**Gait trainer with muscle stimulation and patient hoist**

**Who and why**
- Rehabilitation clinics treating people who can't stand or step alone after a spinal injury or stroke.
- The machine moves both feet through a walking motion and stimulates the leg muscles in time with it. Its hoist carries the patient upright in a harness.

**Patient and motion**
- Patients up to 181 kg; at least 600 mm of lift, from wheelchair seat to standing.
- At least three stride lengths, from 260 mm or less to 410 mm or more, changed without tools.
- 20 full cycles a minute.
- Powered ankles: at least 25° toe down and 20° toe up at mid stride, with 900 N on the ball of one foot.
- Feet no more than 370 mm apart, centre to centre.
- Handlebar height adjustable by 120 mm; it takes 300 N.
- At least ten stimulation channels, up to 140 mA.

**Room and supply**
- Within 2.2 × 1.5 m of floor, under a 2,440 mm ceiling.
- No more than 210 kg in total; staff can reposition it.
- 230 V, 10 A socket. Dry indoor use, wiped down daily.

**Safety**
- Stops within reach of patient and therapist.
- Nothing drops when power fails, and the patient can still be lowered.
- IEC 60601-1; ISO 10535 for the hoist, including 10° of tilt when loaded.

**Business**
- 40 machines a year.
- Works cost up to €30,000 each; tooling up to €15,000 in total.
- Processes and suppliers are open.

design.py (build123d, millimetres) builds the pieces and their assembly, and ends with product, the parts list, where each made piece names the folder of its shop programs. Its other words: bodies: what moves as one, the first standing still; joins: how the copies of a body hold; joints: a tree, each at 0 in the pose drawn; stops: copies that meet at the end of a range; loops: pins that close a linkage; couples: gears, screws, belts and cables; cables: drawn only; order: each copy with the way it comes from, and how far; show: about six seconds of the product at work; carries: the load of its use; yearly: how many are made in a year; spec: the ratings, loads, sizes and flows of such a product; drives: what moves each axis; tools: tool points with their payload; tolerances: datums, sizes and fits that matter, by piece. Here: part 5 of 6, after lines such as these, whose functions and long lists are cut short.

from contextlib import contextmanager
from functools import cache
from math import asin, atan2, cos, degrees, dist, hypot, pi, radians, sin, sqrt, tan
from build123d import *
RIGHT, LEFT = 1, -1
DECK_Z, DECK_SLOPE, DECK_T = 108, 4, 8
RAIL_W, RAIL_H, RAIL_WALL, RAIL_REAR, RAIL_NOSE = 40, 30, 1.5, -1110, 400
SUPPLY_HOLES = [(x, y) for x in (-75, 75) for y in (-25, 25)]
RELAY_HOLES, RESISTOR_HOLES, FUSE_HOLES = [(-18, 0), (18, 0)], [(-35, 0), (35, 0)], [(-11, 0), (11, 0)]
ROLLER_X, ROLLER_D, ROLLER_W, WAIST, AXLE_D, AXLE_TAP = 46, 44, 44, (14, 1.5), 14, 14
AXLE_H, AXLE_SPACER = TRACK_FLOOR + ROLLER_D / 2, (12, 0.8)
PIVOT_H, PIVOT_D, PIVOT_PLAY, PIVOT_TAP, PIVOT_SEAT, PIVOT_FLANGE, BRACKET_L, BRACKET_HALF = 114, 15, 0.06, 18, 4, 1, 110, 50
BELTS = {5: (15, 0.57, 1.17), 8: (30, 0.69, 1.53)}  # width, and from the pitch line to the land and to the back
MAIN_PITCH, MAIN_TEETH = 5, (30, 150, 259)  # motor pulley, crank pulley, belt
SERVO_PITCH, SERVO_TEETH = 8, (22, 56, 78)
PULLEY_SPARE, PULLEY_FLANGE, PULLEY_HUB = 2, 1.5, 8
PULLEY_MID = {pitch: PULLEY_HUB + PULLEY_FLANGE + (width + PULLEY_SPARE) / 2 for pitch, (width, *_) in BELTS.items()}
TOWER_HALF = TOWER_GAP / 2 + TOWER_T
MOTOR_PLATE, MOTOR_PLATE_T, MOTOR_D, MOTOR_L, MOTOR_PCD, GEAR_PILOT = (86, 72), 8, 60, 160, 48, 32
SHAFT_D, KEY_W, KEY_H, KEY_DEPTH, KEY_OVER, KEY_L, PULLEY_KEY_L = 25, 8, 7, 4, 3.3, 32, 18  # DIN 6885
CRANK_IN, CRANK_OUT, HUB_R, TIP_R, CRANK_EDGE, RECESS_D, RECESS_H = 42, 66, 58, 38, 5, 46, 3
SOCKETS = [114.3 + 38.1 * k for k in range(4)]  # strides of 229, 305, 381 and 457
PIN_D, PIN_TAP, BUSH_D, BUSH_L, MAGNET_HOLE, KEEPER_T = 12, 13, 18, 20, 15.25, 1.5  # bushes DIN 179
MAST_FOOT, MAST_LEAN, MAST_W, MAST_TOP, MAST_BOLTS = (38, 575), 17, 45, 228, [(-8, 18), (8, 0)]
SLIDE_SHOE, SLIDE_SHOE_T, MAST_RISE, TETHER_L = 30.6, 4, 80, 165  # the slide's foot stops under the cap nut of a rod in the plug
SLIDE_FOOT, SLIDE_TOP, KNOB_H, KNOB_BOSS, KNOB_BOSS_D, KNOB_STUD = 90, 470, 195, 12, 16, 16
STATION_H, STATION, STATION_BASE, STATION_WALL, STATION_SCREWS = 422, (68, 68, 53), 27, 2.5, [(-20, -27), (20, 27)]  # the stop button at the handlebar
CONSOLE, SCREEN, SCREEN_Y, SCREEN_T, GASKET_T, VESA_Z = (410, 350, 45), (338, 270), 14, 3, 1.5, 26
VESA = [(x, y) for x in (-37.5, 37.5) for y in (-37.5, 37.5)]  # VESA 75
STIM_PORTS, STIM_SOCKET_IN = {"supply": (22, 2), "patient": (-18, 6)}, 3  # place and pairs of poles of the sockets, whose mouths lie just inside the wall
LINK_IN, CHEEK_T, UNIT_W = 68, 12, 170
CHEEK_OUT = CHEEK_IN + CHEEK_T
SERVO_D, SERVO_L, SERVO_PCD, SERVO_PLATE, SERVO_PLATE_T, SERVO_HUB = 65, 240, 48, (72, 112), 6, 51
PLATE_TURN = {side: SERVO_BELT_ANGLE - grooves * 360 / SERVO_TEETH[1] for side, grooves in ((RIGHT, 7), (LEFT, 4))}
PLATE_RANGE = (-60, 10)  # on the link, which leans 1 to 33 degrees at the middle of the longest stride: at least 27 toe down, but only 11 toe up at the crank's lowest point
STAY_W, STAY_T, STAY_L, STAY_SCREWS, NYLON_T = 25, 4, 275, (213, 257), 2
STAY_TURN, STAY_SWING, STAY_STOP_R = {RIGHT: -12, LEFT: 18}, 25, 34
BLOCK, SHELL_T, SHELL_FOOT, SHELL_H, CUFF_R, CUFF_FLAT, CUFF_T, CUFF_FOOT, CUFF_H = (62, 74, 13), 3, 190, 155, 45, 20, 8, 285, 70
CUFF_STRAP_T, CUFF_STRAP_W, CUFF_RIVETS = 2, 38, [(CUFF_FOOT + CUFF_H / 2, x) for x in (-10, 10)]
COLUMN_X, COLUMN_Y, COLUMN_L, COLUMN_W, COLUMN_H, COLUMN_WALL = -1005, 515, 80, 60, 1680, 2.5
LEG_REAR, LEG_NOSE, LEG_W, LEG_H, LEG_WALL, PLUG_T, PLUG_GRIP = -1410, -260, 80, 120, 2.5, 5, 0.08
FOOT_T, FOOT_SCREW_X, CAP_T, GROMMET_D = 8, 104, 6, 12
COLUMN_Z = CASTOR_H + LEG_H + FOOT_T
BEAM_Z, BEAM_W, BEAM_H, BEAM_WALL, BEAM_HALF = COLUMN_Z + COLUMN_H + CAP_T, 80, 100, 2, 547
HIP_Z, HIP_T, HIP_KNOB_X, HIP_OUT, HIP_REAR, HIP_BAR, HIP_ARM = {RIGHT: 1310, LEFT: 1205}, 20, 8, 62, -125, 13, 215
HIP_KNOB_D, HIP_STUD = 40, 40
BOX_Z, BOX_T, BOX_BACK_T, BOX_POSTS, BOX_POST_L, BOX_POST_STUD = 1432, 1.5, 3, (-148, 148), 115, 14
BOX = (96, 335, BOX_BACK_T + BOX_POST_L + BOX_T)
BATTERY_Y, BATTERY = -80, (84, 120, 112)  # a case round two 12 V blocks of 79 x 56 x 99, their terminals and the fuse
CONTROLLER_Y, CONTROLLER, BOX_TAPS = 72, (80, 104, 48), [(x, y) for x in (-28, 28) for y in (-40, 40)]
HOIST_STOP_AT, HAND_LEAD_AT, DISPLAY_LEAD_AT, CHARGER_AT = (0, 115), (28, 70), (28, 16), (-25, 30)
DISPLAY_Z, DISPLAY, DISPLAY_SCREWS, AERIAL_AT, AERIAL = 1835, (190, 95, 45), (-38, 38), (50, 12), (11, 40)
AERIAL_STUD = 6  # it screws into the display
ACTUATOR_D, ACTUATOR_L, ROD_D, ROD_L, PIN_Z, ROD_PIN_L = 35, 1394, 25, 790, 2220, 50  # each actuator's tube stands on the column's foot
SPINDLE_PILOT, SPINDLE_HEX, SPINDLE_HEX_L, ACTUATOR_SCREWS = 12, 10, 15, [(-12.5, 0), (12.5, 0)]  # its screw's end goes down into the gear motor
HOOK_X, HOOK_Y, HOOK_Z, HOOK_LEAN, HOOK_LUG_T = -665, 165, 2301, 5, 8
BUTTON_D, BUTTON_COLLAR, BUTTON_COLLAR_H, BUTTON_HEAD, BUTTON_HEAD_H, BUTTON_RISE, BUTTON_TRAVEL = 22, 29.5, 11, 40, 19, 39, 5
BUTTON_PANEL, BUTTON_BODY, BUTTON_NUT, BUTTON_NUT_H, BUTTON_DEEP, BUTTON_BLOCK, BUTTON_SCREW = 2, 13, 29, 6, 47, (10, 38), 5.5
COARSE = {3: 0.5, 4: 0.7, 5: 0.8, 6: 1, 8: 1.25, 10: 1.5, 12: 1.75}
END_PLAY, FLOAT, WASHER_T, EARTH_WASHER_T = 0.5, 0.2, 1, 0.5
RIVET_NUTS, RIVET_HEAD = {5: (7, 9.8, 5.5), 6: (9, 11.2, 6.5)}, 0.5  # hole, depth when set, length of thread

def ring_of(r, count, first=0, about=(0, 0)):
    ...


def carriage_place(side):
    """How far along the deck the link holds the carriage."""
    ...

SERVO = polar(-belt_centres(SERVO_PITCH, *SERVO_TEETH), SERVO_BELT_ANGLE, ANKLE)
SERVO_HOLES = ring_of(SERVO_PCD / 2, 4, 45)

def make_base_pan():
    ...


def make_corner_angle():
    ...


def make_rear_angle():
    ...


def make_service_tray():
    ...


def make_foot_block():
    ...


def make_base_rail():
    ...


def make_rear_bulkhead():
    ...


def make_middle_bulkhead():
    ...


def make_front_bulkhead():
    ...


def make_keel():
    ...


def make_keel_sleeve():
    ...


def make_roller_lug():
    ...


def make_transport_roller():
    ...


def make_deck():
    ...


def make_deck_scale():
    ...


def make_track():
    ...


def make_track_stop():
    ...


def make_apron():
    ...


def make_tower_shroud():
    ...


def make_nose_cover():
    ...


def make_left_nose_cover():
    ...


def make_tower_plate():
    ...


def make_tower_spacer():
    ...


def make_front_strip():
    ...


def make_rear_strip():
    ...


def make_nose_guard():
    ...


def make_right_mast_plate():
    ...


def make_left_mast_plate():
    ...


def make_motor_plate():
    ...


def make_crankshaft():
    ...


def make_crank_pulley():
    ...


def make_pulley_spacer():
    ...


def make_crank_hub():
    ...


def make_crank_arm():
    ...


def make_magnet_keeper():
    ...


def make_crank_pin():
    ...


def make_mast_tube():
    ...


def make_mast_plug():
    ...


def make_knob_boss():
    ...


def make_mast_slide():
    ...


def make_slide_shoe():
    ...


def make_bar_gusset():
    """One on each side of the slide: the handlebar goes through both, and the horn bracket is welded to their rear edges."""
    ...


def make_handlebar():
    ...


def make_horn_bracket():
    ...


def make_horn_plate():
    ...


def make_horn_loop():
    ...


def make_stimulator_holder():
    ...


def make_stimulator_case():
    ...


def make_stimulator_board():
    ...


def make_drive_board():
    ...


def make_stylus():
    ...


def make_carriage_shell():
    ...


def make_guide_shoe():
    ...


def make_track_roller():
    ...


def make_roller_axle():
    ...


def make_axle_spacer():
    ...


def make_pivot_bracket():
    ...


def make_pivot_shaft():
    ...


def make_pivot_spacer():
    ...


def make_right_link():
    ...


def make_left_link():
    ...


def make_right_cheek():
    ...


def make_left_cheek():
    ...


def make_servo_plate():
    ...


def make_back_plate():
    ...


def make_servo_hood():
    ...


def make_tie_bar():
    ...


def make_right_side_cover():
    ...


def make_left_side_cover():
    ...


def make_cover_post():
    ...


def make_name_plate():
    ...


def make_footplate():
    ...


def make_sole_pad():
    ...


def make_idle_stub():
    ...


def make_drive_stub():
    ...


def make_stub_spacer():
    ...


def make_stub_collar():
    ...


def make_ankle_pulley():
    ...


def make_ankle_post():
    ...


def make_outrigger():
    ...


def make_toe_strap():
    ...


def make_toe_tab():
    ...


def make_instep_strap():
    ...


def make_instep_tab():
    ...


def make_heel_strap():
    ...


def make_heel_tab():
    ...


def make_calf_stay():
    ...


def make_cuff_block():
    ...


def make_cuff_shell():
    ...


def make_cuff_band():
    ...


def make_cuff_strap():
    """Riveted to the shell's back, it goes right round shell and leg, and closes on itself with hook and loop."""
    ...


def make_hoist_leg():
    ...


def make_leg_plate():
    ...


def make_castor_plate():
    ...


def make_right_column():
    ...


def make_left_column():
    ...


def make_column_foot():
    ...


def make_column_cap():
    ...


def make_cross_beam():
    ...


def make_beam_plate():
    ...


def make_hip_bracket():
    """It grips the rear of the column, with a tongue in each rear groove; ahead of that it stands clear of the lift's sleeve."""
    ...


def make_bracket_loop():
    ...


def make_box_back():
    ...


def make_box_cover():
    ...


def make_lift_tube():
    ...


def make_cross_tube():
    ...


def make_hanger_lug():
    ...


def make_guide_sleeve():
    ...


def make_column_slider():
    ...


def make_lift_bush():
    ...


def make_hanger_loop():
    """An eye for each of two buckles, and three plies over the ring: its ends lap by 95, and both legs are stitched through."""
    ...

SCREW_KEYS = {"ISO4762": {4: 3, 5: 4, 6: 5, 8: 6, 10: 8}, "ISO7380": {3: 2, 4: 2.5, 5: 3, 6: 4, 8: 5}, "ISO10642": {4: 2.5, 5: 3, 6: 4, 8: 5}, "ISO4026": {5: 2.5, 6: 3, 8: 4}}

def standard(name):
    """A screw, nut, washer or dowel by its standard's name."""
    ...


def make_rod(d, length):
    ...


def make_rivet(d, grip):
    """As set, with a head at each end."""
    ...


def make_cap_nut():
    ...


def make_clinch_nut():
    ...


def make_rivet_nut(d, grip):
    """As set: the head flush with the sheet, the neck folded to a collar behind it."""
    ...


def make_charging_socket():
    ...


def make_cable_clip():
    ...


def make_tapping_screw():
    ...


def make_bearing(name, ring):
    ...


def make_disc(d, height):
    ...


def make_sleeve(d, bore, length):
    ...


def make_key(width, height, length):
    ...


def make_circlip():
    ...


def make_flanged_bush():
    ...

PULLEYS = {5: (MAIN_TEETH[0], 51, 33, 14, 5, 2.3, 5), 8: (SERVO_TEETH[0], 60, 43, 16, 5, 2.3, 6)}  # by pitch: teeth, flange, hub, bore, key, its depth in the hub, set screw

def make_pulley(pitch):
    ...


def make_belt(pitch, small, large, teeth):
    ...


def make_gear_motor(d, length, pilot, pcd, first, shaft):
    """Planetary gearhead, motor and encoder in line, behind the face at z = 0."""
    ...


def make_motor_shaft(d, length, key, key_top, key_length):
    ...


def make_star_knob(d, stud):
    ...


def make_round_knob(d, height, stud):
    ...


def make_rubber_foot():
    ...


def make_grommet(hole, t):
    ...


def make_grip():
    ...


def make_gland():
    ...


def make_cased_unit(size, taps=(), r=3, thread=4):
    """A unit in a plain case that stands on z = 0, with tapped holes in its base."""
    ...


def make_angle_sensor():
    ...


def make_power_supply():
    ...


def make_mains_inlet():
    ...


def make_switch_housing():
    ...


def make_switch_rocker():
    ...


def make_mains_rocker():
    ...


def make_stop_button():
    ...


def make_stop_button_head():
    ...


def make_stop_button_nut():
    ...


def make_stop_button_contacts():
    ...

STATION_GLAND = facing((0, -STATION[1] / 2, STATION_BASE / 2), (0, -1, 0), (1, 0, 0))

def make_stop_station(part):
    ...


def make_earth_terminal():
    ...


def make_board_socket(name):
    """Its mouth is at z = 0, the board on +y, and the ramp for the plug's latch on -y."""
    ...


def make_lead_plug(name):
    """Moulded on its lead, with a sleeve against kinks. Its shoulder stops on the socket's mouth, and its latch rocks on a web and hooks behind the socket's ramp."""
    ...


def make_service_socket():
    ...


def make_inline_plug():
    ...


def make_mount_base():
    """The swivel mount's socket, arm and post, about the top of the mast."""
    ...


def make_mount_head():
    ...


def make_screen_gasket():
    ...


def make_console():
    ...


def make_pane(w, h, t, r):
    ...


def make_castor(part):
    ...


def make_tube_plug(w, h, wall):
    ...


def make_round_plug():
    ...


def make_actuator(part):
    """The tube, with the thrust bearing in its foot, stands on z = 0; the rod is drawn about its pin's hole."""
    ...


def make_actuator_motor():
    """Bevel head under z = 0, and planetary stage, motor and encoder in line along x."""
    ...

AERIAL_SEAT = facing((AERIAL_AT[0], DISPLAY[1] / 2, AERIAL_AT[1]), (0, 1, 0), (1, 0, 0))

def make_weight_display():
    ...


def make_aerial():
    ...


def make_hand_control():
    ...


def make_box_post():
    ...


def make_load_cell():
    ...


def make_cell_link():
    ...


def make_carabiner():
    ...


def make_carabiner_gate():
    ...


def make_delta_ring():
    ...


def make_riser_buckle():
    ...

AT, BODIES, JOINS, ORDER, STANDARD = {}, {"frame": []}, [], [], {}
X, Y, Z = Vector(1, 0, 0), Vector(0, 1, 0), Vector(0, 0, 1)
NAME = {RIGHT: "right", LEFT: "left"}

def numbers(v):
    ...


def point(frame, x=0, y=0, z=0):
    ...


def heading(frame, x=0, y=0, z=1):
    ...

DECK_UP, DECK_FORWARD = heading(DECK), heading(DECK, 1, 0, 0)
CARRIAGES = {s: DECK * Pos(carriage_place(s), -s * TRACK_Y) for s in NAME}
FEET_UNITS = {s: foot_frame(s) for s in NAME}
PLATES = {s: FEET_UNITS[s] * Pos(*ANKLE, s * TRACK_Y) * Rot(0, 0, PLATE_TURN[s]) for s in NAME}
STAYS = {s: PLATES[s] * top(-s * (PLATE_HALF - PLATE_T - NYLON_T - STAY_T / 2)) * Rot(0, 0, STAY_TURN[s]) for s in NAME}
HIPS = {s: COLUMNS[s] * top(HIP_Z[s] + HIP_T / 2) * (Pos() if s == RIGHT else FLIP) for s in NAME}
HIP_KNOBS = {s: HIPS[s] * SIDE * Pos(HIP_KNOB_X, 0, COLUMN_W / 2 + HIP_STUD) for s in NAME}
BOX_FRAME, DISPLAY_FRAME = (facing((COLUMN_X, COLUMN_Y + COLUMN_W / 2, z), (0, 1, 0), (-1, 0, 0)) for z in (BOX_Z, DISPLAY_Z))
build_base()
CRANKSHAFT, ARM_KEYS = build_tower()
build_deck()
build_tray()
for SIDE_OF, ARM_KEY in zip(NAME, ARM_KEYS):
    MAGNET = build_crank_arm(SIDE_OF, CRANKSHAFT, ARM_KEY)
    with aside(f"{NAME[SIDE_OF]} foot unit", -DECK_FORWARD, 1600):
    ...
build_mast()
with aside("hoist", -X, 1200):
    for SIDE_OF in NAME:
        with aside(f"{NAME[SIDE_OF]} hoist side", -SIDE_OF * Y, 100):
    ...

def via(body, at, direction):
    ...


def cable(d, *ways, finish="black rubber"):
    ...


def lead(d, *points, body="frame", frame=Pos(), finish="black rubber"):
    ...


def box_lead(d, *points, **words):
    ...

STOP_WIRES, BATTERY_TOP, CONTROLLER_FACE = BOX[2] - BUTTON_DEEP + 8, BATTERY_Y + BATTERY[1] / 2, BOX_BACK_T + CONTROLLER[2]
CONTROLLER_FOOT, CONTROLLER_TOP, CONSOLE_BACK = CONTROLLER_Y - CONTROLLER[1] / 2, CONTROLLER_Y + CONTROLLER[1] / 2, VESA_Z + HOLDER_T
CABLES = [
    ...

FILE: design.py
    box_lead(3, (CHARGER_AT[0], BOX[1] / 2 - 13, CHARGER_AT[1]), (CHARGER_AT[0], CONTROLLER_TOP, CHARGER_AT[1])),
    box_lead(5, (DISPLAY_LEAD_AT[0], CONTROLLER_TOP, DISPLAY_LEAD_AT[1]), (DISPLAY_LEAD_AT[0], 190, DISPLAY_LEAD_AT[1]), (44, 215, 8), (44, DISPLAY_Z - BOX_Z - DISPLAY[1] / 2, 8)),
    box_lead(4, (HAND_LEAD_AT[0], 100, CONTROLLER_FACE), (HAND_LEAD_AT[0], 100, HAND_LEAD_AT[1]), (HAND_LEAD_AT[0], 195, HAND_LEAD_AT[1]), (BOX[0] / 2 + 11, 195, HAND_LEAD_AT[1]), (BOX[0] / 2 + 11, 102, HAND_LEAD_AT[1])),
    lead(3, (HOOK_X, -HOOK_Y + 16, HOOK_Z - 25), (HOOK_X, HOOK_Y - 16, HOOK_Z - 25), body="lift"),
    cable(3, via("lift", (HOOK_X, HOOK_Y + 16, HOOK_Z - 25), Y), via("lift", (HOOK_X - 20, 260, 2080), (-0.2, 0.4, -1)), via("frame", (-800, 470, 1720), (-0.3, 1, 0)),
          via("frame", point(DISPLAY_FRAME, -DISPLAY[0] / 2, 0, 20), -X)),
]

WHITE, BLUE, BLACK, WEBBING, ROYAL = "#ece9e0 paint", "#141b4d plastic", "black plastic", "#17171b fabric", "#1746c8 fabric"
STEEL, SHAFT_STEEL, ALU, SHEET_ALU, PROFILE, POM = "mild steel S235", "steel C45", "aluminium 6061-T6", "aluminium 5052-H32", "aluminium 6063-T6", "acetal (POM)"
LOADED_STEEL = "structural steel S355"


def made(name, material, finish, **words):
    return name, {"folder": name.lower().replace(" ", "_"), "material": material, "finish": finish, **words}


def bought(name, what, material, finish, grams, *threads, **words):
    return name, {"bought": what, "material": material, "finish": finish, "grams": grams, **({"threads": list(threads)} if threads else {}), **words}


def thread(male, d, start, end, pitch=None):
    return {"male": male, "d": d, "pitch": pitch or COARSE[d], "from": numbers(start), "to": numbers(end)}


def tapped(d, points, z0, z1):
    return [thread(False, d, (x, y, z0), (x, y, z1)) for x, y in points]


def stud(d, length):
    return thread(True, d, (0, 0, 0), (0, 0, length))


def rivet_nut(name, d, grams):
    _, deep, threaded = RIVET_NUTS[d]
    return bought(name, f"blind rivet nut M{d}, countersunk head, sheet 1.5-3, steel", "zinc steel", "zinc steel", grams, *tapped(d, [(0, 0)], threaded - deep, -deep), set=True)


def bearing(name, size, grams):
    what = f"BEARING {size}" if size != "6905" else "ball bearing 6905-2RS, 25 x 42 x 9"
    return [bought(f"{name} {ring} ring", what, "bearing steel", "steel", grams * share) for ring, share in (("inner", 0.3), ("outer", 0.7))]


def pulley(name, pitch, grams):
    teeth, _, hub, bore, _, over, screw = PULLEYS[pitch]
    return bought(name, f"timing pulley HTD {pitch}M, {teeth} teeth, {BELTS[pitch][0]} mm belt, bore {bore}, keyway", "aluminium 6061", "aluminium", grams,
                  thread(False, screw, (bore / 2 + over, 0, PULLEY_HUB / 2), (hub / 2, 0, PULLEY_HUB / 2)))


MAIN_MOTOR = "planetary gear motor 60 mm, 24 V 8 A, 30:1, 120 rpm, 10 N m (15 peak), spring-applied holding brake, encoder"
SERVO_MOTOR = "servo motor with planetary gearhead 65 mm, 24 V 14 A, 300 W, 169.3:1, 45 rpm, 50 N m (75 peak), 3.2 kN on the shaft, spring-applied holding brake for 100 N m, encoder 2048"
ACTUATOR = "linear actuator, tube 35 mm, with plug-on right-angle gear motor 63 mm, 24 V 5 A, 18:1, self-locking screw Tr16x4, 2000 N, 12 mm/s, stroke 600, lowering by a 6 mm key, Hall encoder, end switches"
CASTOR = "hospital swivel castor 100 x 32, stem M12 x 25, total brake, 125 kg"
MAINS = "IEC appliance inlet with switch and fuse, C14, 10 A, snap-in, 1.5 mm"
BUTTON = "emergency stop button 22 mm, 40 mm head, twist release, 2 NC of 10 A"
STATION_UNIT = "emergency stop station 68 x 68, 40 mm head, 2 NC, entry M16"
MOUNT = "monitor swivel mount VESA 75 for 30 mm square tube, friction joint, 10 kg"
ROCKER_SWITCH = "rocker switch 21 x 15 with guard collar, 24 V, springs back, snap-in"
PANEL_PC = "medical panel computer, 17 inch touch screen, IP65 front, 24 V 45 W, radio"
INDICATOR = "weight indicator for two load cells, 24 V 2 W, radio"
CELL, CARABINER = "tension load cell with clevis and master link, 250 kg", "oval screw-gate carabiner 104 x 45, 22 kN"
DARK_SCREWS = ("Bracket screw", "Strap screw", "Side cover screw", "Column foot screw", "Sleeve set screw", "Stimulator screw", "Console screw", "Mount set screw", "Servo plate screw")

PIECES = dict([
    made("Base pan", STEEL, WHITE), made("Keel", STEEL, WHITE), made("Base rail", STEEL, WHITE), made("Roller lug", STEEL, WHITE),
    made("Corner angle", STEEL, "zinc steel"), made("Rear angle", STEEL, "zinc steel"), made("Keel sleeve", ALU, "aluminium"), made("Foot block", STEEL, WHITE), made("Service tray", SHEET_ALU, "aluminium"),
    made("Rear bulkhead", STEEL, WHITE), made("Middle bulkhead", STEEL, WHITE), made("Front bulkhead", STEEL, WHITE),
    made("Transport roller", "PA6", "grey plastic"), made("Deck", SHEET_ALU, WHITE), made("Track", PROFILE, "#17171a anodised"),
    made("Deck scale", "ABS", "white plastic"), made("Track stop", POM, "#f0eee6 plastic"), made("Apron", "ABS", "#ece9e0 plastic"), made("Tower shroud", "ABS", "#ece9e0 plastic"),
    made("Nose cover", "ABS", "#ece9e0 plastic"), made("Left nose cover", "ABS", "#ece9e0 plastic"),
    made("Drive board", "FR4", "green"), made("Stimulator board", "FR4", "green"),
    made("Tower plate", ALU, WHITE), made("Tower spacer", ALU, "aluminium"), made("Front strip", "ABS", BLUE), made("Rear strip", "ABS", BLUE), made("Nose guard", "rubber", "black rubber"),
    made("Right mast plate", ALU, WHITE), made("Left mast plate", ALU, WHITE), made("Motor plate", ALU, "aluminium"),
    made("Crankshaft", SHAFT_STEEL, "blackened steel"), made("Crank pulley", ALU, "aluminium"), made("Pulley spacer", ALU, "aluminium"), made("Crank hub", SHAFT_STEEL, "blackened steel"),
    made("Crank arm", ALU, WHITE), made("Magnet keeper", STEEL, WHITE), made("Crank pin", "alloy steel 42CrMo4", "steel"),
    made("Mast tube", STEEL, WHITE), made("Mast plug", STEEL, WHITE), made("Knob boss", STEEL, WHITE),
    made("Mast slide", "stainless steel 304", "stainless steel"), made("Handlebar", "stainless steel 304", "stainless steel"), made("Horn bracket", "stainless steel 304", "stainless steel"),
    made("Slide shoe", "stainless steel 304", "stainless steel"), made("Bar gusset", "stainless steel 304", "stainless steel"),
    made("Horn plate", ALU, WHITE), made("Horn loop", "fabric", WEBBING), made("Stimulator holder", ALU, "black paint"),
    made("Stimulator case", "PA12", "#23263a plastic"), made("Stylus", POM, "white plastic"),
    made("Carriage shell", SHEET_ALU, WHITE), made("Guide shoe", POM, BLACK), made("Track roller", POM, "grey plastic"), made("Roller axle", SHAFT_STEEL, "steel"), made("Axle spacer", ALU, "aluminium"),
    made("Pivot bracket", SHEET_ALU, WHITE), made("Pivot shaft", "stainless steel 303", "stainless steel"), made("Pivot spacer", ALU, "aluminium"),
    made("Right link", ALU, WHITE), made("Left link", ALU, WHITE), made("Right cheek", ALU, "#141b4d paint"), made("Left cheek", ALU, "#141b4d paint"),
    made("Back plate", ALU, WHITE), made("Servo hood", SHEET_ALU, WHITE), made("Tie bar", ALU, "aluminium"), made("Servo plate", ALU, "aluminium"),
    made("Right side cover", "ABS", BLUE), made("Left side cover", "ABS", BLUE), made("Cover post", ALU, "aluminium"), made("Name plate", "ABS", "#252a55 plastic"),
    made("Footplate", SHEET_ALU, WHITE), made("Sole pad", "rubber", "#1c2757 rubber"), made("Idle stub", "stainless steel 303", "stainless steel"), made("Drive stub", SHAFT_STEEL, "blackened steel"),
    made("Ankle pulley", ALU, "aluminium"), made("Stub spacer", ALU, "aluminium"), made("Stub collar", ALU, "aluminium"), made("Ankle post", SHAFT_STEEL, "blackened steel"), made("Outrigger", ALU, "aluminium"),
    made("Toe strap", "fabric", WEBBING), made("Instep strap", "fabric", WEBBING), made("Heel strap", "fabric", WEBBING),
    made("Toe tab", "fabric", WEBBING), made("Instep tab", "fabric", WEBBING), made("Heel tab", "fabric", WEBBING), made("Cuff strap", "fabric", WEBBING),
    made("Calf stay", "stainless spring steel 301", "stainless steel"), made("Cuff block", POM, "#f4f3ee plastic"), made("Cuff shell", "ABS", BLUE), made("Cuff band", "foam", "black foam"),
    made("Hoist leg", STEEL, WHITE), made("Right column", PROFILE, WHITE), made("Left column", PROFILE, WHITE), made("Column foot", STEEL, WHITE),
    made("Column cap", STEEL, WHITE), made("Cross beam", STEEL, WHITE), made("Hip bracket", ALU, WHITE), made("Bracket loop", "fabric", WEBBING),
    made("Leg plate", STEEL, WHITE), made("Castor plate", STEEL, WHITE), made("Beam plate", STEEL, WHITE), made("Box back", SHEET_ALU, WHITE), made("Box cover", STEEL, WHITE),
    made("Lift tube", LOADED_STEEL, WHITE), made("Cross tube", LOADED_STEEL, WHITE), made("Hanger lug", STEEL, WHITE), made("Guide sleeve", PROFILE, WHITE),
    made("Column slider", POM, "white plastic"), made("Lift bush", POM, BLACK), made("Pad cover", "foam", "black foam"),
    made("Waist pad", "fabric", WEBBING), made("Waist band", "fabric", ROYAL), made("Riser", "fabric", WEBBING), made("Hanger loop", "fabric", ROYAL),
    made("Release tab", "fabric", "#e0404c fabric"), made("Belt tail", "fabric", ROYAL), made("Leg strap", "fabric", WEBBING), made("Hip tab", "fabric", WEBBING),
    *[(name, {"bought": size, **({"finish": "blackened steel" if name in DARK_SCREWS else "stainless steel"} if size.split()[0] in SCREW_KEYS else {})}) for name, size in STANDARD.items()],
    ("Tapping screw", {"bought": "TAPPING 2.9x9.5"}), ("Cable gland", {"bought": "GLAND M16", "finish": BLACK}), ("Index magnet", {"bought": "MAGNET 6x3"}),
    bought("Sensor magnet", "disc magnet 6 x 3, magnetised across its diameter", "neodymium", "nickel", 0.6), bought("Angle sensor", "absolute magnetic angle sensor, 5 V, 12 bit, PWM output, 54 x 26 x 10", "pbt", BLACK, 20),
    ("Standing magnet", {"bought": "MAGNET 10x3"}), ("Socket magnet", {"bought": "MAGNET 15x4"}), ("Tray nut", {"bought": "CLINCH M4"}), ("Charging socket", {"bought": "JACK 5.5x2.1"}),
    ("Mast stop rod", {"bought": f"ROD M5x{TETHER_L}"}), ("Mast stop nut", {"bought": "DIN1587 M5"}), ("Cuff rivet", {"bought": "RIVET 5x6", "set": True}), rivet_nut("Rail nut", 6, 3.4), rivet_nut("Column nut", 5, 1.6),
    bought("Earth washer", "toothed lock washer DIN 6797 A 4.3", "spring steel", "zinc steel", 0.1), bought("Strap washer", "large washer ISO 7093-1, 5.3 x 15 x 1", "stainless steel", "stainless steel", 1.2),
    bought("Stay washer", "plastic washer M8, 8.4 x 24 x 2, wide, nylon", "pa66", "white plastic", 0.9), bought("Pressure washer", "large washer ISO 7093-1, 8.4 x 24 x 2", "stainless steel", "stainless steel", 6),
    bought("Thrust washer", "plastic thrust washer 26 x 44 x 1.5", "acetal", "white plastic", 2), bought("Cable clip", "self-adhesive cable clip 20 x 9, nylon", "pa66", "white plastic", 1),
    *[bought(name, f"self-resetting thermal breaker 32 V {amps} A in its holder", "pa6", BLACK, 20, *tapped(4, FUSE_HOLES, 0, 8)) for name, amps in (("Console fuse", 5), ("Stimulator fuse", 2))],
    *bearing("Crank bearing", "6905", 42), *bearing("Ankle bearing", "6002", 30), *bearing("Eye bearing", "6001", 22), *bearing("Roller bearing", "6000", 19),
    *bearing("Drive bearing", "6905", 42), *bearing("Outrigger bearing", "6805", 22),
    pulley("Motor pulley", MAIN_PITCH, 95), pulley("Servo pulley", SERVO_PITCH, 220),
    bought("Main belt", "timing belt round-tooth 5 mm, 15 wide, endless, 1295 long, 259 teeth", "rubber", "black rubber", 66, flexible=True),
    bought("Servo belt", "timing belt round-tooth 8 mm, 30 wide, endless, 624 long, 78 teeth, high-torque, aramid cord, 3 kN", "rubber", "black rubber", 100, flexible=True),
    bought("Main motor", MAIN_MOTOR, "steel", "black paint", 2350, *tapped(5, ring_of(MOTOR_PCD / 2, 4), 0, -12)), bought("Main motor shaft", MAIN_MOTOR, "steel", "steel", 80),
    bought("Servo", SERVO_MOTOR, "steel", "black paint", 3500, *tapped(5, SERVO_HOLES, 0, -12)), bought("Servo shaft", SERVO_MOTOR, "steel", "steel", 115),
    bought("Actuator body", ACTUATOR, "aluminium", WHITE, 1850, *tapped(5, ACTUATOR_SCREWS, 0, 14)), bought("Actuator rod", ACTUATOR, "aluminium", "aluminium", 800),
    bought("Actuator motor", ACTUATOR, "steel", "black paint", 2300),
    bought("Rod pin", f"spring pin ISO 8752 8 x {ROD_PIN_L}", "spring steel", "steel", 11),
    *[bought(name, f"parallel key DIN 6885 A {KEY_W} x {KEY_H} x {length}", "steel", "steel", grams) for name, length, grams in (("Pulley key", PULLEY_KEY_L, 7), ("Crank key", KEY_L, 13), ("Ankle key", KEY_L, 13))],
    bought("Circlip", "external circlip DIN 471 25 x 1.2", "spring steel", "blackened steel", 2, flexible=True),
    bought("Socket bush", "hardened drill bush DIN 179 A 12 x 18 x 20", "steel", "blackened steel", 22), bought("Pivot bush", "flanged composite plain bush 15 x 17 x 9", "steel", "bronze", 5),
    bought("Mast knob", "star knob 50, M8x16 stud", "pa6", BLACK, 40, stud(8, -16)), bought("Hip knob", "star knob 40, M8x40 stud, DIN 6336", "pa6", BLACK, 38, stud(8, -HIP_STUD)),
    bought("Pin knob", "round knob 26, M6x10 stud", "pa6", BLACK, 12, stud(6, -10)), bought("Deck knob", "round knob 30, M6x12 stud", "pa6", BLACK, 18, stud(6, -12)),
    bought("Rubber foot", "rubber foot 34 x 15, M6x10 stud", "rubber", "black rubber", 22, stud(6, 10)), bought("Grommet", "rubber grommet for a 20 hole in 8 plate", "rubber", "black rubber", 3),
    bought("Tube grommet", "rubber grommet for a 12 hole in 3 plate", "rubber", "black rubber", 1), bought("Box grommet", "rubber grommet for a 12 hole in 3 plate", "rubber", "black rubber", 1),
    bought("Column grommet", "rubber grommet for an 18 hole in 2.5 plate", "rubber", "black rubber", 2), bought("Beam grommet", "rubber grommet for a 12 hole in 2 plate", "rubber", "black rubber", 1),
    bought("Horn washer", "large washer ISO 7093-1, 6.4 x 18 x 1.6", "stainless steel", "stainless steel", 3), bought("Grip", "closed foam grip for a 25 bar, 35 x 189", "foam", "black foam", 20), bought("Bow pad", "self-adhesive foam C-profile, 42 x 68 x 660", "foam", "black foam", 120),
    bought("Power supply", "enclosed medical power supply 24 V 1500 W, 62.5 A, 2 x MOPP, 203 x 140 x 41", "aluminium", "aluminium", 2000, *tapped(4, SUPPLY_HOLES, 0, 6)),
    bought("Stop relay", "DC contactor, coil 24 V with diode, 2 contacts 80 A", "pa6", BLACK, 250, *tapped(4, RELAY_HOLES, 0, 8)),
    bought("Brake resistor", "braking resistor with chopper, 27 V 50 W", "aluminium", "aluminium", 110, *tapped(4, RESISTOR_HOLES, 0, 8)),
    bought("Earth terminal", "bare ring terminal 2.5 mm2, M4", "copper, tinned", "tin", 1.2), bought("Mains inlet", MAINS, "pa6", BLACK, 27), bought("Mains rocker", MAINS, "pc", "red plastic", 1.5),
    bought("Stop button", BUTTON, "pa6", BLACK, 14, thread(True, BUTTON_D, (0, 0, -BUTTON_BODY), (0, 0, -0.5), 1.5)), bought("Stop button head", BUTTON, "pa6", "red plastic", 14),
    bought("Stop button nut", BUTTON, "pa6", "grey plastic", 4, thread(False, BUTTON_D, (0, 0, -BUTTON_PANEL - BUTTON_NUT_H), (0, 0, -BUTTON_PANEL), 1.5)), bought("Stop button contacts", BUTTON, "pa6", "grey plastic", 28),
    bought("Stop station base", STATION_UNIT, "abs", "grey plastic", 71, thread(False, 16, STATION_GLAND.position, point(STATION_GLAND, z=-STATION_WALL), 1.5)),
    bought("Stop station lid", STATION_UNIT, "abs", "yellow plastic", 54), bought("Stop station head", STATION_UNIT, "pa6", "red plastic", 14),
    bought("Index sensor", "flat Hall switch 5 to 24 V, 16 x 10 x 2", "pbt", BLACK, 2), bought("Console plug", "in-line circular plug and socket, 8 poles, keyed, 5 A", "pa6", BLACK, 45),
    bought("Supply plug", "moulded cable plug Micro-Fit 3.0, 4 poles, keyed, thumb latch", "pa6", BLACK, 4), bought("Patient plug", "moulded cable plug Micro-Fit 3.0, 12 poles, 250 V, keyed, thumb latch", "pa6", BLUE, 8),
    *[bought(f"{name.title()} socket", f"board socket Micro-Fit 3.0, {2 * pairs} poles, right-angled, 43045-{2 * pairs:02}00", "pa6", BLACK, pairs / 2) for name, (_, pairs) in STIM_PORTS.items()],
    bought("Service socket", "panel socket RJ12, snap-in, for a 16 hole in 2.5 plate", "pa6", BLACK, 5),
    bought("Swivel mount base", MOUNT, "aluminium", "black paint", 380, thread(False, 6, point(Rot(0, -MAST_LEAN, 0), 0, 20, -28), point(Rot(0, -MAST_LEAN, 0), 0, 15.1, -28))),
    bought("Swivel mount head", MOUNT, "aluminium", "black paint", 270),
    bought("Console", PANEL_PC, "abs", "#e9edf0 plastic", 4300, *tapped(4, VESA, 0, 10)), bought("Screen gasket", PANEL_PC, "rubber", "black rubber", 22), bought("Console screen", PANEL_PC, "glass", "#31508f plastic", 900),
    bought("Castor head", CASTOR, "zinc steel", "zinc steel", 82, stud(12, 25)), bought("Castor fork", CASTOR, "zinc steel", "zinc steel", 218), bought("Castor wheel", CASTOR, "rubber", "grey", 230),
    bought("Leg plug", "tube end plug for tube 120 x 80 x 3", "ldpe", BLACK, 45), bought("Beam plug", "tube end plug for tube 100 x 80 x 2", "ldpe", BLACK, 38), bought("Bow plug", "tube end plug for tube dia. 42.4 x 2.6", "ldpe", BLACK, 8),
    bought("Battery", "sealed lead battery pack 24 V 2.9 Ah with a fuse of 15 A, 84 x 120 x 112", "abs", BLACK, 2500, *tapped(4, BOX_TAPS, 0, 8)),
    bought("Lift controller", "controller for two actuators in step, 24 V, 2 x 5 A, with current limit, charger and low-battery cut-out", "abs", "grey plastic", 350, *tapped(4, BOX_TAPS, 0, 8)),
    bought("Switch housing", ROCKER_SWITCH, "pa6", BLACK, 4), bought("Switch rocker", ROCKER_SWITCH, "pa6", BLACK, 1),
    bought("Hand control", "two-button hand control with magnet back", "abs", "grey plastic", 110),
    bought("Box post", f"hexagon standoff M5 x {BOX_POST_L:g}, male and female", "brass", "nickel", 50, stud(5, -BOX_POST_STUD), *tapped(5, [(0, 0)], BOX_POST_L, BOX_POST_L - 12)),
    bought("Weight display", INDICATOR, "abs", "#dcdcd6 plastic", 450, thread(False, 6, point(AERIAL_SEAT), point(AERIAL_SEAT, z=-AERIAL_STUD - 2))), bought("Display glass", INDICATOR, "glass", "#20262c plastic", 12),
    bought("Display aerial", INDICATOR, "abs", BLACK, 4, thread(True, 6, (0, 0, 0), (0, 0, -AERIAL_STUD))),
    bought("Load cell", CELL, "stainless steel", "stainless steel", 220), bought("Cell link", CELL, "stainless steel", "stainless steel", 42),
    bought("Carabiner", CARABINER, "steel", "zinc steel", 90), bought("Carabiner gate", CARABINER, "steel", "zinc steel", 35),
    bought("Delta ring", "welded delta ring 6 mm for 50 mm webbing, 15 kN", "stainless steel", "stainless steel", 40),
    bought("Riser buckle", "tension-lock buckle for 50 mm webbing, released by a tab on its nose, 10 kN", "steel", "blackened steel", 95),
    bought("Strap adjuster", "side-release buckle for 50 mm webbing, adjustable at both ends, forged aluminium, 9 kN", "aluminium 7075", "#17171a anodised", 65),
])


def hinge(name, on, at, axis, **words):
    return {"name": name, "type": "hinge", "on": on, "moves": name, "at": numbers(at), "axis": numbers(axis), **words}


def slide(name, on, at, axis, limits, **words):
    return {"name": name, "type": "slide", "on": on, "moves": name, "at": numbers(at), "axis": numbers(axis), "range": limits, **words}


def plate_range(s):
    return [round(end - PLATE_TURN[s], 2) for end in PLATE_RANGE]


def leg_joints(s, k):
    """Carriage, rollers, link, footplate, servo and calf stay of one side."""
    side, carriage, unit = NAME[s], CARRIAGES[s], FEET_UNITS[s]
    middle = (carriage_place(RIGHT) + carriage_place(LEFT)) / 2 - carriage_place(s)
    return [slide(f"{side} carriage", "frame", carriage.position, DECK_FORWARD, [round(middle - SOCKETS[-1]), round(middle + SOCKETS[-1])]),
            *[hinge(f"{side} {end} roller", f"{side} carriage", point(carriage, x, 0, AXLE_H), Y) for end, x in (("rear", -ROLLER_X), ("front", ROLLER_X))],
            hinge(f"{side} link", f"{side} carriage", point(carriage, z=PIVOT_H), -Y, range=[-18, 18]),
            hinge(f"{side} footplate", f"{side} link", PLATES[s].position, -Y, range=plate_range(s)),
            hinge(f"{side} servo shaft", f"{side} link", point(unit, *SERVO, s * CHEEK_OUT), -Y),
            hinge(f"{side} stay", f"{side} footplate", STAYS[s].position, -Y, range=[-STAY_SWING - STAY_TURN[s], STAY_SWING - STAY_TURN[s]], holds_by=[f"Stay washer-{2 * k}", f"Calf stay-{k}"])]


def knob_screw(name, on, place, turns):
    return {**hinge(name, on, place.position, heading(place), range=[0, turns * 360], comes_out=True), "type": "screw", "pitch": COARSE[8]}


def hip_joints(s, k):
    """With that side's foot forward the bracket slides down to the column's foot; up to the cap, or on the left until its knob meets the control box."""
    hip, highest = f"{NAME[s]} hip", BEAM_Z - CAP_T - HIP_T if s == RIGHT else BOX_Z - BOX[1] / 2 - (HIP_T + HIP_KNOB_D) / 2
    return [slide(hip, "frame", HIPS[s].position, Z, [COLUMN_Z - HIP_Z[s], highest - HIP_Z[s]], after={f"{hip} knob": 360, "crank": 180 * (s == RIGHT)}, holds_by=[f"Hip knob-{k}", f"{NAME[s].title()} column-1"]),
            knob_screw(f"{hip} knob", hip, HIP_KNOBS[s], 27)]


SIDES = list(enumerate(NAME, 1))

if __name__ == "__main__":
    assembly = Compound(children=[
        *[at * make_base_pan() for at in AT["Base pan"]],  # Base pan
        *[at * make_clinch_nut() for at in AT["Tray nut"]],  # Tray nut
        *[at * make_corner_angle() for at in AT["Corner angle"]],  # Corner angle
        *[at * make_rear_angle() for at in AT["Rear angle"]],  # Rear angle
        *[at * standard(STANDARD["Corner screw"]) for at in AT["Corner screw"]],  # Corner screw
        *[at * make_keel() for at in AT["Keel"]],  # Keel
        *[at * make_keel_sleeve() for at in AT["Keel sleeve"]],  # Keel sleeve
        *[at * make_rear_bulkhead() for at in AT["Rear bulkhead"]],  # Rear bulkhead
        *[at * make_middle_bulkhead() for at in AT["Middle bulkhead"]],  # Middle bulkhead
        *[at * make_front_bulkhead() for at in AT["Front bulkhead"]],  # Front bulkhead
        *[at * make_foot_block() for at in AT["Foot block"]],  # Foot block
        *[at * make_base_rail() for at in AT["Base rail"]],  # Base rail
        *[at * make_rivet_nut(6, RAIL_WALL) for at in AT["Rail nut"]],  # Rail nut
        *[at * make_roller_lug() for at in AT["Roller lug"]],  # Roller lug
        *[at * make_transport_roller() for at in AT["Transport roller"]],  # Transport roller
        *[at * standard(STANDARD["Roller bolt"]) for at in AT["Roller bolt"]],  # Roller bolt
        *[at * standard(STANDARD["Roller nut"]) for at in AT["Roller nut"]],  # Roller nut
        *[at * make_rubber_foot() for at in AT["Rubber foot"]],  # Rubber foot
        *[at * standard(STANDARD["Earth screw"]) for at in AT["Earth screw"]],  # Earth screw
        *[at * make_sleeve(8, 4.3, EARTH_WASHER_T) for at in AT["Earth washer"]],  # Earth washer
        *[at * make_earth_terminal() for at in AT["Earth terminal"]],  # Earth terminal
        *[at * standard(STANDARD["Earth nut"]) for at in AT["Earth nut"]],  # Earth nut
        *[at * make_mains_inlet() for at in AT["Mains inlet"]],  # Mains inlet
        *[at * make_mains_rocker() for at in AT["Mains rocker"]],  # Mains rocker
        *[at * make_stop_button() for at in AT["Stop button"]],  # Stop button
        *[at * make_stop_button_head() for at in AT["Stop button head"]],  # Stop button head
        *[at * make_stop_button_nut() for at in AT["Stop button nut"]],  # Stop button nut
        *[at * make_stop_button_contacts() for at in AT["Stop button contacts"]],  # Stop button contacts
        *[at * make_tower_plate() for at in AT["Tower plate"]],  # Tower plate
        *[at * make_left_mast_plate() for at in AT["Left mast plate"]],  # Left mast plate
        *[at * make_bearing("6905", "inner") for at in AT["Crank bearing inner ring"]],  # Crank bearing inner ring
        *[at * make_bearing("6905", "outer") for at in AT["Crank bearing outer ring"]],  # Crank bearing outer ring
        *[at * standard(STANDARD["Washer"]) for at in AT["Washer"]],  # Washer
        *[at * standard(STANDARD["Tower dowel"]) for at in AT["Tower dowel"]],  # Tower dowel
        *[at * standard(STANDARD["Boss dowel"]) for at in AT["Boss dowel"]],  # Boss dowel
        *[at * standard(STANDARD["Boss screw"]) for at in AT["Boss screw"]],  # Boss screw
        *[at * make_pane(10, 16, 2, 1) for at in AT["Index sensor"]],  # Index sensor
        *[at * make_cable_clip() for at in AT["Cable clip"]],  # Cable clip
        *[at * make_motor_plate() for at in AT["Motor plate"]],  # Motor plate
        *[at * make_gear_motor(MOTOR_D, MOTOR_L, GEAR_PILOT, MOTOR_PCD, 0, 14) for at in AT["Main motor"]],  # Main motor
        *[at * make_motor_shaft(14, TOWER_HALF + MOTOR_PLATE_T + PULLEY_MID[MAIN_PITCH], 5, 9, 26) for at in AT["Main motor shaft"]],  # Main motor shaft
        *[at * standard(STANDARD["Motor screw"]) for at in AT["Motor screw"]],  # Motor screw
        *[at * make_pulley(MAIN_PITCH) for at in AT["Motor pulley"]],  # Motor pulley
        *[at * standard(STANDARD["Pulley set screw M5"]) for at in AT["Pulley set screw M5"]],  # Pulley set screw M5
        *[at * standard(STANDARD["Motor plate screw"]) for at in AT["Motor plate screw"]],  # Motor plate screw
        *[at * make_crankshaft() for at in AT["Crankshaft"]],  # Crankshaft
        *[at * make_disc(10, 3) for at in AT["Standing magnet"]],  # Standing magnet
        *[at * make_key(KEY_W, KEY_H, PULLEY_KEY_L) for at in AT["Pulley key"]],  # Pulley key
        *[at * make_key(KEY_W, KEY_H, KEY_L) for at in AT["Crank key"]],  # Crank key
        *[at * make_crank_pulley() for at in AT["Crank pulley"]],  # Crank pulley
        *[at * make_disc(6, 3) for at in AT["Index magnet"]],  # Index magnet
        *[at * make_pulley_spacer() for at in AT["Pulley spacer"]],  # Pulley spacer
        *[at * make_belt(MAIN_PITCH, *MAIN_TEETH) for at in AT["Main belt"]],  # Main belt
        *[at * make_tower_spacer() for at in AT["Tower spacer"]],  # Tower spacer
        *[at * standard(STANDARD["Spacer screw"]) for at in AT["Spacer screw"]],  # Spacer screw
        *[at * make_front_strip() for at in AT["Front strip"]],  # Front strip
        *[at * make_rear_strip() for at in AT["Rear strip"]],  # Rear strip
        *[at * make_nose_guard() for at in AT["Nose guard"]],  # Nose guard
        *[at * make_right_mast_plate() for at in AT["Right mast plate"]],  # Right mast plate
        *[at * make_mast_tube() for at in AT["Mast tube"]],  # Mast tube
        *[at * make_mast_plug() for at in AT["Mast plug"]],  # Mast plug
        *[at * standard(STANDARD["Mast dowel"]) for at in AT["Mast dowel"]],  # Mast dowel
        *[at * make_knob_boss() for at in AT["Knob boss"]],  # Knob boss
        *[at * standard(STANDARD["Mast bolt"]) for at in AT["Mast bolt"]],  # Mast bolt
        *[at * standard(STANDARD["Keel bolt"]) for at in AT["Keel bolt"]],  # Keel bolt
        *[at * standard(STANDARD["Keel nut"]) for at in AT["Keel nut"]],  # Keel nut
        *[at * make_deck() for at in AT["Deck"]],  # Deck
        *[at * standard(STANDARD["Deck screw"]) for at in AT["Deck screw"]],  # Deck screw
        *[at * make_apron() for at in AT["Apron"]],  # Apron
        *[at * standard(STANDARD["Cover screw"]) for at in AT["Cover screw"]],  # Cover screw
        *[at * make_grommet(20, DECK_T) for at in AT["Grommet"]],  # Grommet
        *[at * make_track() for at in AT["Track"]],  # Track
        *[at * standard(STANDARD["Track screw"]) for at in AT["Track screw"]],  # Track screw
        *[at * make_track_stop() for at in AT["Track stop"]],  # Track stop
        *[at * standard(STANDARD["Stop screw"]) for at in AT["Stop screw"]],  # Stop screw
        *[at * make_deck_scale() for at in AT["Deck scale"]],  # Deck scale
        *[at * make_nose_cover() for at in AT["Nose cover"]],  # Nose cover
        *[at * make_left_nose_cover() for at in AT["Left nose cover"]],  # Left nose cover
        *[at * make_service_socket() for at in AT["Service socket"]],  # Service socket
        *[at * make_tower_shroud() for at in AT["Tower shroud"]],  # Tower shroud
        *[at * make_round_knob(30, 24, 12) for at in AT["Deck knob"]],  # Deck knob
        *[at * make_service_tray() for at in AT["Service tray"]],  # Service tray
        *[at * standard(STANDARD["Board standoff"]) for at in AT["Board standoff"]],  # Board standoff
        *[at * make_drive_board() for at in AT["Drive board"]],  # Drive board
        *[at * standard(STANDARD["Board screw"]) for at in AT["Board screw"]],  # Board screw

        *[at * make_power_supply() for at in AT["Power supply"]],  # Power supply
        *[at * make_cased_unit((60, 40, 50), tuple(RELAY_HOLES)) for at in AT["Stop relay"]],  # Stop relay
        *[at * make_cased_unit((90, 30, 20), tuple(RESISTOR_HOLES)) for at in AT["Brake resistor"]],  # Brake resistor
        *[at * make_cased_unit((36, 14, 24), tuple(FUSE_HOLES)) for at in AT["Console fuse"]],  # Console fuse
        *[at * make_cased_unit((36, 14, 24), tuple(FUSE_HOLES)) for at in AT["Stimulator fuse"]],  # Stimulator fuse
        *[at * standard(STANDARD["Floor screw"]) for at in AT["Floor screw"]],  # Floor screw
        *[at * make_crank_hub() for at in AT["Crank hub"]],  # Crank hub
        *[at * standard(STANDARD["Hub screw"]) for at in AT["Hub screw"]],  # Hub screw
        *[at * standard(STANDARD["Hub set screw"]) for at in AT["Hub set screw"]],  # Hub set screw
        *[at * make_crank_arm() for at in AT["Crank arm"]],  # Crank arm
        *[at * make_sleeve(BUSH_D + 0.03, PIN_D, BUSH_L) for at in AT["Socket bush"]],  # Socket bush
        *[at * make_disc(15, CRANK_OUT - CRANK_IN - BUSH_L) for at in AT["Socket magnet"]],  # Socket magnet
        *[at * make_magnet_keeper() for at in AT["Magnet keeper"]],  # Magnet keeper
        *[at * standard(STANDARD["Keeper screw"]) for at in AT["Keeper screw"]],  # Keeper screw
        *[at * make_circlip() for at in AT["Circlip"]],  # Circlip
        *[at * make_right_link() for at in AT["Right link"]],  # Right link
        *[at * make_bearing("6002", "inner") for at in AT["Ankle bearing inner ring"]],  # Ankle bearing inner ring
        *[at * make_bearing("6002", "outer") for at in AT["Ankle bearing outer ring"]],  # Ankle bearing outer ring
        *[at * make_bearing("6001", "inner") for at in AT["Eye bearing inner ring"]],  # Eye bearing inner ring
        *[at * make_bearing("6001", "outer") for at in AT["Eye bearing outer ring"]],  # Eye bearing outer ring
        *[at * make_sleeve(44, 26, LINK_IN - CRANK_OUT - END_PLAY) for at in AT["Thrust washer"]],  # Thrust washer
        *[at * make_name_plate() for at in AT["Name plate"]],  # Name plate
        *[at * make_cover_post() for at in AT["Cover post"]],  # Cover post
        *[at * standard(STANDARD["Post screw"]) for at in AT["Post screw"]],  # Post screw
        *[at * make_back_plate() for at in AT["Back plate"]],  # Back plate
        *[at * make_gland() for at in AT["Cable gland"]],  # Cable gland
        *[at * make_tie_bar() for at in AT["Tie bar"]],  # Tie bar
        *[at * standard(STANDARD["Cheek screw"]) for at in AT["Cheek screw"]],  # Cheek screw
        *[at * make_carriage_shell() for at in AT["Carriage shell"]],  # Carriage shell
        *[at * make_pivot_bracket() for at in AT["Pivot bracket"]],  # Pivot bracket
        *[at * standard(STANDARD["Bracket screw"]) for at in AT["Bracket screw"]],  # Bracket screw
        *[at * standard(STANDARD["Bracket nut"]) for at in AT["Bracket nut"]],  # Bracket nut
        *[at * make_roller_axle() for at in AT["Roller axle"]],  # Roller axle
        *[at * make_bearing("6000", "inner") for at in AT["Roller bearing inner ring"]],  # Roller bearing inner ring
        *[at * make_bearing("6000", "outer") for at in AT["Roller bearing outer ring"]],  # Roller bearing outer ring
        *[at * make_track_roller() for at in AT["Track roller"]],  # Track roller
        *[at * make_axle_spacer() for at in AT["Axle spacer"]],  # Axle spacer
        *[at * standard(STANDARD["Axle screw"]) for at in AT["Axle screw"]],  # Axle screw
        *[at * make_guide_shoe() for at in AT["Guide shoe"]],  # Guide shoe
        *[at * standard(STANDARD["Shoe screw"]) for at in AT["Shoe screw"]],  # Shoe screw
        *[at * make_flanged_bush() for at in AT["Pivot bush"]],  # Pivot bush
        *[at * make_pivot_shaft() for at in AT["Pivot shaft"]],  # Pivot shaft
        *[at * make_pivot_spacer() for at in AT["Pivot spacer"]],  # Pivot spacer
        *[at * standard(STANDARD["Pivot screw"]) for at in AT["Pivot screw"]],  # Pivot screw
        *[at * make_footplate() for at in AT["Footplate"]],  # Footplate
        *[at * make_drive_stub() for at in AT["Drive stub"]],  # Drive stub
        *[at * make_idle_stub() for at in AT["Idle stub"]],  # Idle stub
        *[at * make_disc(6, 3) for at in AT["Sensor magnet"]],  # Sensor magnet
        *[at * standard(STANDARD["Stub screw"]) for at in AT["Stub screw"]],  # Stub screw
        *[at * make_sole_pad() for at in AT["Sole pad"]],  # Sole pad
        *[at * make_toe_strap() for at in AT["Toe strap"]],  # Toe strap
        *[at * make_toe_tab() for at in AT["Toe tab"]],  # Toe tab
        *[at * standard(STANDARD["Strap screw"]) for at in AT["Strap screw"]],  # Strap screw
        *[at * make_sleeve(15, 5.3, WASHER_T) for at in AT["Strap washer"]],  # Strap washer
        *[at * standard(STANDARD["Strap nut"]) for at in AT["Strap nut"]],  # Strap nut
        *[at * make_instep_strap() for at in AT["Instep strap"]],  # Instep strap
        *[at * make_instep_tab() for at in AT["Instep tab"]],  # Instep tab
        *[at * make_heel_strap() for at in AT["Heel strap"]],  # Heel strap
        *[at * make_heel_tab() for at in AT["Heel tab"]],  # Heel tab
        *[at * standard(STANDARD["Stay stop screw"]) for at in AT["Stay stop screw"]],  # Stay stop screw
        *[at * make_sleeve(24, 8.4, NYLON_T) for at in AT["Stay washer"]],  # Stay washer
        *[at * make_calf_stay() for at in AT["Calf stay"]],  # Calf stay
        *[at * make_cuff_block() for at in AT["Cuff block"]],  # Cuff block
        *[at * make_cuff_shell() for at in AT["Cuff shell"]],  # Cuff shell
        *[at * standard(STANDARD["Cuff screw"]) for at in AT["Cuff screw"]],  # Cuff screw
        *[at * make_cuff_band() for at in AT["Cuff band"]],  # Cuff band
        *[at * make_cuff_strap() for at in AT["Cuff strap"]],  # Cuff strap
        *[at * make_rivet(5, WASHER_T + CUFF_STRAP_T + SHELL_T) for at in AT["Cuff rivet"]],  # Cuff rivet
        *[at * make_sleeve(24, 8.4, 2) for at in AT["Pressure washer"]],  # Pressure washer
        *[at * standard(STANDARD["Stay screw"]) for at in AT["Stay screw"]],  # Stay screw
        *[at * make_right_cheek() for at in AT["Right cheek"]],  # Right cheek
        *[at * make_bearing("6905", "inner") for at in AT["Drive bearing inner ring"]],  # Drive bearing inner ring
        *[at * make_bearing("6905", "outer") for at in AT["Drive bearing outer ring"]],  # Drive bearing outer ring
        *[at * make_ankle_post() for at in AT["Ankle post"]],  # Ankle post
        *[at * standard(STANDARD["Ankle post screw"]) for at in AT["Ankle post screw"]],  # Ankle post screw
        *[at * make_stub_spacer() for at in AT["Stub spacer"]],  # Stub spacer
        *[at * make_key(KEY_W, KEY_H, KEY_L) for at in AT["Ankle key"]],  # Ankle key
        *[at * make_ankle_pulley() for at in AT["Ankle pulley"]],  # Ankle pulley
        *[at * make_stub_collar() for at in AT["Stub collar"]],  # Stub collar
        *[at * make_outrigger() for at in AT["Outrigger"]],  # Outrigger
        *[at * make_bearing("6805", "inner") for at in AT["Outrigger bearing inner ring"]],  # Outrigger bearing inner ring
        *[at * make_bearing("6805", "outer") for at in AT["Outrigger bearing outer ring"]],  # Outrigger bearing outer ring
        *[at * make_angle_sensor() for at in AT["Angle sensor"]],  # Angle sensor
        *[at * standard(STANDARD["Sensor screw"]) for at in AT["Sensor screw"]],  # Sensor screw
        *[at * standard(STANDARD["Pulley set screw M6"]) for at in AT["Pulley set screw M6"]],  # Pulley set screw M6
        *[at * make_servo_plate() for at in AT["Servo plate"]],  # Servo plate
        *[at * make_gear_motor(SERVO_D, SERVO_L, GEAR_PILOT, SERVO_PCD, 45, 16) for at in AT["Servo"]],  # Servo
        *[at * make_motor_shaft(16, SERVO_HUB, 5, 10, 40) for at in AT["Servo shaft"]],  # Servo shaft
        *[at * standard(STANDARD["Servo screw"]) for at in AT["Servo screw"]],  # Servo screw
        *[at * make_pulley(SERVO_PITCH) for at in AT["Servo pulley"]],  # Servo pulley
        *[at * standard(STANDARD["Servo plate washer"]) for at in AT["Servo plate washer"]],  # Servo plate washer
        *[at * standard(STANDARD["Servo plate screw"]) for at in AT["Servo plate screw"]],  # Servo plate screw
        *[at * make_belt(SERVO_PITCH, *SERVO_TEETH) for at in AT["Servo belt"]],  # Servo belt
        *[at * make_servo_hood() for at in AT["Servo hood"]],  # Servo hood
        *[at * standard(STANDARD["Hood screw"]) for at in AT["Hood screw"]],  # Hood screw
        *[at * make_right_side_cover() for at in AT["Right side cover"]],  # Right side cover
        *[at * standard(STANDARD["Side cover screw"]) for at in AT["Side cover screw"]],  # Side cover screw
        *[at * make_left_side_cover() for at in AT["Left side cover"]],  # Left side cover
        *[at * make_crank_pin() for at in AT["Crank pin"]],  # Crank pin
        *[at * make_round_knob(26, 16, 10) for at in AT["Pin knob"]],  # Pin knob
        *[at * make_left_link() for at in AT["Left link"]],  # Left link
        *[at * make_left_cheek() for at in AT["Left cheek"]],  # Left cheek
        *[at * make_mast_slide() for at in AT["Mast slide"]],  # Mast slide
        *[at * make_slide_shoe() for at in AT["Slide shoe"]],  # Slide shoe
        *[at * make_bar_gusset() for at in AT["Bar gusset"]],  # Bar gusset
        *[at * make_rod(5, TETHER_L) for at in AT["Mast stop rod"]],  # Mast stop rod
        *[at * make_cap_nut() for at in AT["Mast stop nut"]],  # Mast stop nut
        *[at * make_handlebar() for at in AT["Handlebar"]],  # Handlebar
        *[at * make_horn_bracket() for at in AT["Horn bracket"]],  # Horn bracket
        *[at * make_grip() for at in AT["Grip"]],  # Grip
        *[at * make_horn_plate() for at in AT["Horn plate"]],  # Horn plate
        *[at * make_sleeve(18, 6.4, 1.6) for at in AT["Horn washer"]],  # Horn washer
        *[at * standard(STANDARD["Horn screw"]) for at in AT["Horn screw"]],  # Horn screw
        *[at * make_stop_station("base") for at in AT["Stop station base"]],  # Stop station base
        *[at * standard(STANDARD["Station screw"]) for at in AT["Station screw"]],  # Station screw
        *[at * make_stop_station("lid") for at in AT["Stop station lid"]],  # Stop station lid
        *[at * make_stop_button_head() for at in AT["Stop station head"]],  # Stop station head
        *[at * make_horn_loop() for at in AT["Horn loop"]],  # Horn loop
        *[at * make_star_knob(50, KNOB_STUD) for at in AT["Mast knob"]],  # Mast knob
        *[at * make_mount_base() for at in AT["Swivel mount base"]],  # Swivel mount base
        *[at * make_mount_head() for at in AT["Swivel mount head"]],  # Swivel mount head
        *[at * standard(STANDARD["Mount set screw"]) for at in AT["Mount set screw"]],  # Mount set screw
        *[at * make_stimulator_holder() for at in AT["Stimulator holder"]],  # Stimulator holder
        *[at * make_stimulator_case() for at in AT["Stimulator case"]],  # Stimulator case
        *[at * make_stimulator_board() for at in AT["Stimulator board"]],  # Stimulator board
        *[at * make_tapping_screw() for at in AT["Tapping screw"]],  # Tapping screw
        *[at * standard(STANDARD["Stimulator screw"]) for at in AT["Stimulator screw"]],  # Stimulator screw
        *[at * make_board_socket("supply") for at in AT["Supply socket"]],  # Supply socket
        *[at * make_board_socket("patient") for at in AT["Patient socket"]],  # Patient socket
        *[at * make_lead_plug("supply") for at in AT["Supply plug"]],  # Supply plug
        *[at * make_lead_plug("patient") for at in AT["Patient plug"]],  # Patient plug
        *[at * make_console() for at in AT["Console"]],  # Console
        *[at * make_screen_gasket() for at in AT["Screen gasket"]],  # Screen gasket
        *[at * make_pane(*SCREEN, SCREEN_T, 2) for at in AT["Console screen"]],  # Console screen
        *[at * standard(STANDARD["Console screw"]) for at in AT["Console screw"]],  # Console screw
        *[at * make_stylus() for at in AT["Stylus"]],  # Stylus
        *[at * make_inline_plug() for at in AT["Console plug"]],  # Console plug
        *[at * make_hoist_leg() for at in AT["Hoist leg"]],  # Hoist leg
        *[at * make_leg_plate() for at in AT["Leg plate"]],  # Leg plate
        *[at * make_castor_plate() for at in AT["Castor plate"]],  # Castor plate
        *[at * make_castor("head") for at in AT["Castor head"]],  # Castor head
        *[at * make_castor("fork") for at in AT["Castor fork"]],  # Castor fork
        *[at * make_castor("wheel") for at in AT["Castor wheel"]],  # Castor wheel
        *[at * make_grommet(GROMMET_D, LEG_WALL) for at in AT["Tube grommet"]],  # Tube grommet
        *[at * make_column_foot() for at in AT["Column foot"]],  # Column foot
        *[at * standard(STANDARD["Column foot screw"]) for at in AT["Column foot screw"]],  # Column foot screw
        *[at * make_right_column() for at in AT["Right column"]],  # Right column
        *[at * standard(STANDARD["Column washer"]) for at in AT["Column washer"]],  # Column washer
        *[at * standard(STANDARD["Column screw"]) for at in AT["Column screw"]],  # Column screw
        *[at * make_tube_plug(LEG_W, LEG_H, LEG_WALL) for at in AT["Leg plug"]],  # Leg plug
        *[at * make_actuator("body") for at in AT["Actuator body"]],  # Actuator body
        *[at * make_actuator("rod") for at in AT["Actuator rod"]],  # Actuator rod
        *[at * make_actuator_motor() for at in AT["Actuator motor"]],  # Actuator motor
        *[at * standard(STANDARD["Actuator screw"]) for at in AT["Actuator screw"]],  # Actuator screw
        *[at * make_hip_bracket() for at in AT["Hip bracket"]],  # Hip bracket
        *[at * make_star_knob(HIP_KNOB_D, HIP_STUD) for at in AT["Hip knob"]],  # Hip knob
        *[at * make_bracket_loop() for at in AT["Bracket loop"]],  # Bracket loop
        *[at * make_left_column() for at in AT["Left column"]],  # Left column
        *[at * make_cross_tube() for at in AT["Cross tube"]],  # Cross tube
        *[at * make_lift_tube() for at in AT["Lift tube"]],  # Lift tube
        *[at * make_hanger_lug() for at in AT["Hanger lug"]],  # Hanger lug
        *[at * make_round_plug() for at in AT["Bow plug"]],  # Bow plug
        *[at * make_guide_sleeve() for at in AT["Guide sleeve"]],  # Guide sleeve
        *[at * make_lift_bush() for at in AT["Lift bush"]],  # Lift bush
        *[at * make_column_slider() for at in AT["Column slider"]],  # Column slider
        *[at * standard(STANDARD["Bush screw"]) for at in AT["Bush screw"]],  # Bush screw
        *[at * standard(STANDARD["Slider screw"]) for at in AT["Slider screw"]],  # Slider screw
        *[at * standard(STANDARD["Sleeve set screw"]) for at in AT["Sleeve set screw"]],  # Sleeve set screw
        *[at * make_sleeve(8.04, 5, ROD_PIN_L) for at in AT["Rod pin"]],  # Rod pin
        *[at * make_column_cap() for at in AT["Column cap"]],  # Column cap
        *[at * make_cross_beam() for at in AT["Cross beam"]],  # Cross beam
        *[at * make_beam_plate() for at in AT["Beam plate"]],  # Beam plate
        *[at * make_grommet(GROMMET_D, BEAM_WALL) for at in AT["Beam grommet"]],  # Beam grommet
        *[at * make_tube_plug(BEAM_W, BEAM_H, BEAM_WALL) for at in AT["Beam plug"]],  # Beam plug
        *[at * make_grommet(18, COLUMN_WALL) for at in AT["Column grommet"]],  # Column grommet
        *[at * make_rivet_nut(5, COLUMN_WALL) for at in AT["Column nut"]],  # Column nut
        *[at * make_box_back() for at in AT["Box back"]],  # Box back
        *[at * make_grommet(GROMMET_D, BOX_BACK_T) for at in AT["Box grommet"]],  # Box grommet
        *[at * make_charging_socket() for at in AT["Charging socket"]],  # Charging socket
        *[at * standard(STANDARD["Socket nut"]) for at in AT["Socket nut"]],  # Socket nut
        *[at * make_cased_unit(BATTERY, tuple(BOX_TAPS)) for at in AT["Battery"]],  # Battery
        *[at * make_cased_unit(CONTROLLER, tuple(BOX_TAPS)) for at in AT["Lift controller"]],  # Lift controller
        *[at * standard(STANDARD["Box screw"]) for at in AT["Box screw"]],  # Box screw
        *[at * make_box_post() for at in AT["Box post"]],  # Box post
        *[at * make_box_cover() for at in AT["Box cover"]],  # Box cover
        *[at * make_switch_housing() for at in AT["Switch housing"]],  # Switch housing
        *[at * make_switch_rocker() for at in AT["Switch rocker"]],  # Switch rocker
        *[at * make_hand_control() for at in AT["Hand control"]],  # Hand control
        *[at * make_weight_display() for at in AT["Weight display"]],  # Weight display
        *[at * make_pane(100, 28, 1.5, 2) for at in AT["Display glass"]],  # Display glass
        *[at * make_aerial() for at in AT["Display aerial"]],  # Display aerial
        *[at * standard(STANDARD["Display screw"]) for at in AT["Display screw"]],  # Display screw
        *[at * make_carabiner() for at in AT["Carabiner"]],  # Carabiner
        *[at * make_carabiner_gate() for at in AT["Carabiner gate"]],  # Carabiner gate
        *[at * make_delta_ring() for at in AT["Delta ring"]],  # Delta ring
        *[at * make_load_cell() for at in AT["Load cell"]],  # Load cell
        *[at * make_cell_link() for at in AT["Cell link"]],  # Cell link
        *[at * standard(STANDARD["Cell bolt"]) for at in AT["Cell bolt"]],  # Cell bolt
        *[at * standard(STANDARD["Cell nut"]) for at in AT["Cell nut"]],  # Cell nut
        *[at * make_riser_buckle() for at in AT["Riser buckle"]],  # Riser buckle
        *[at * make_hanger_loop() for at in AT["Hanger loop"]],  # Hanger loop
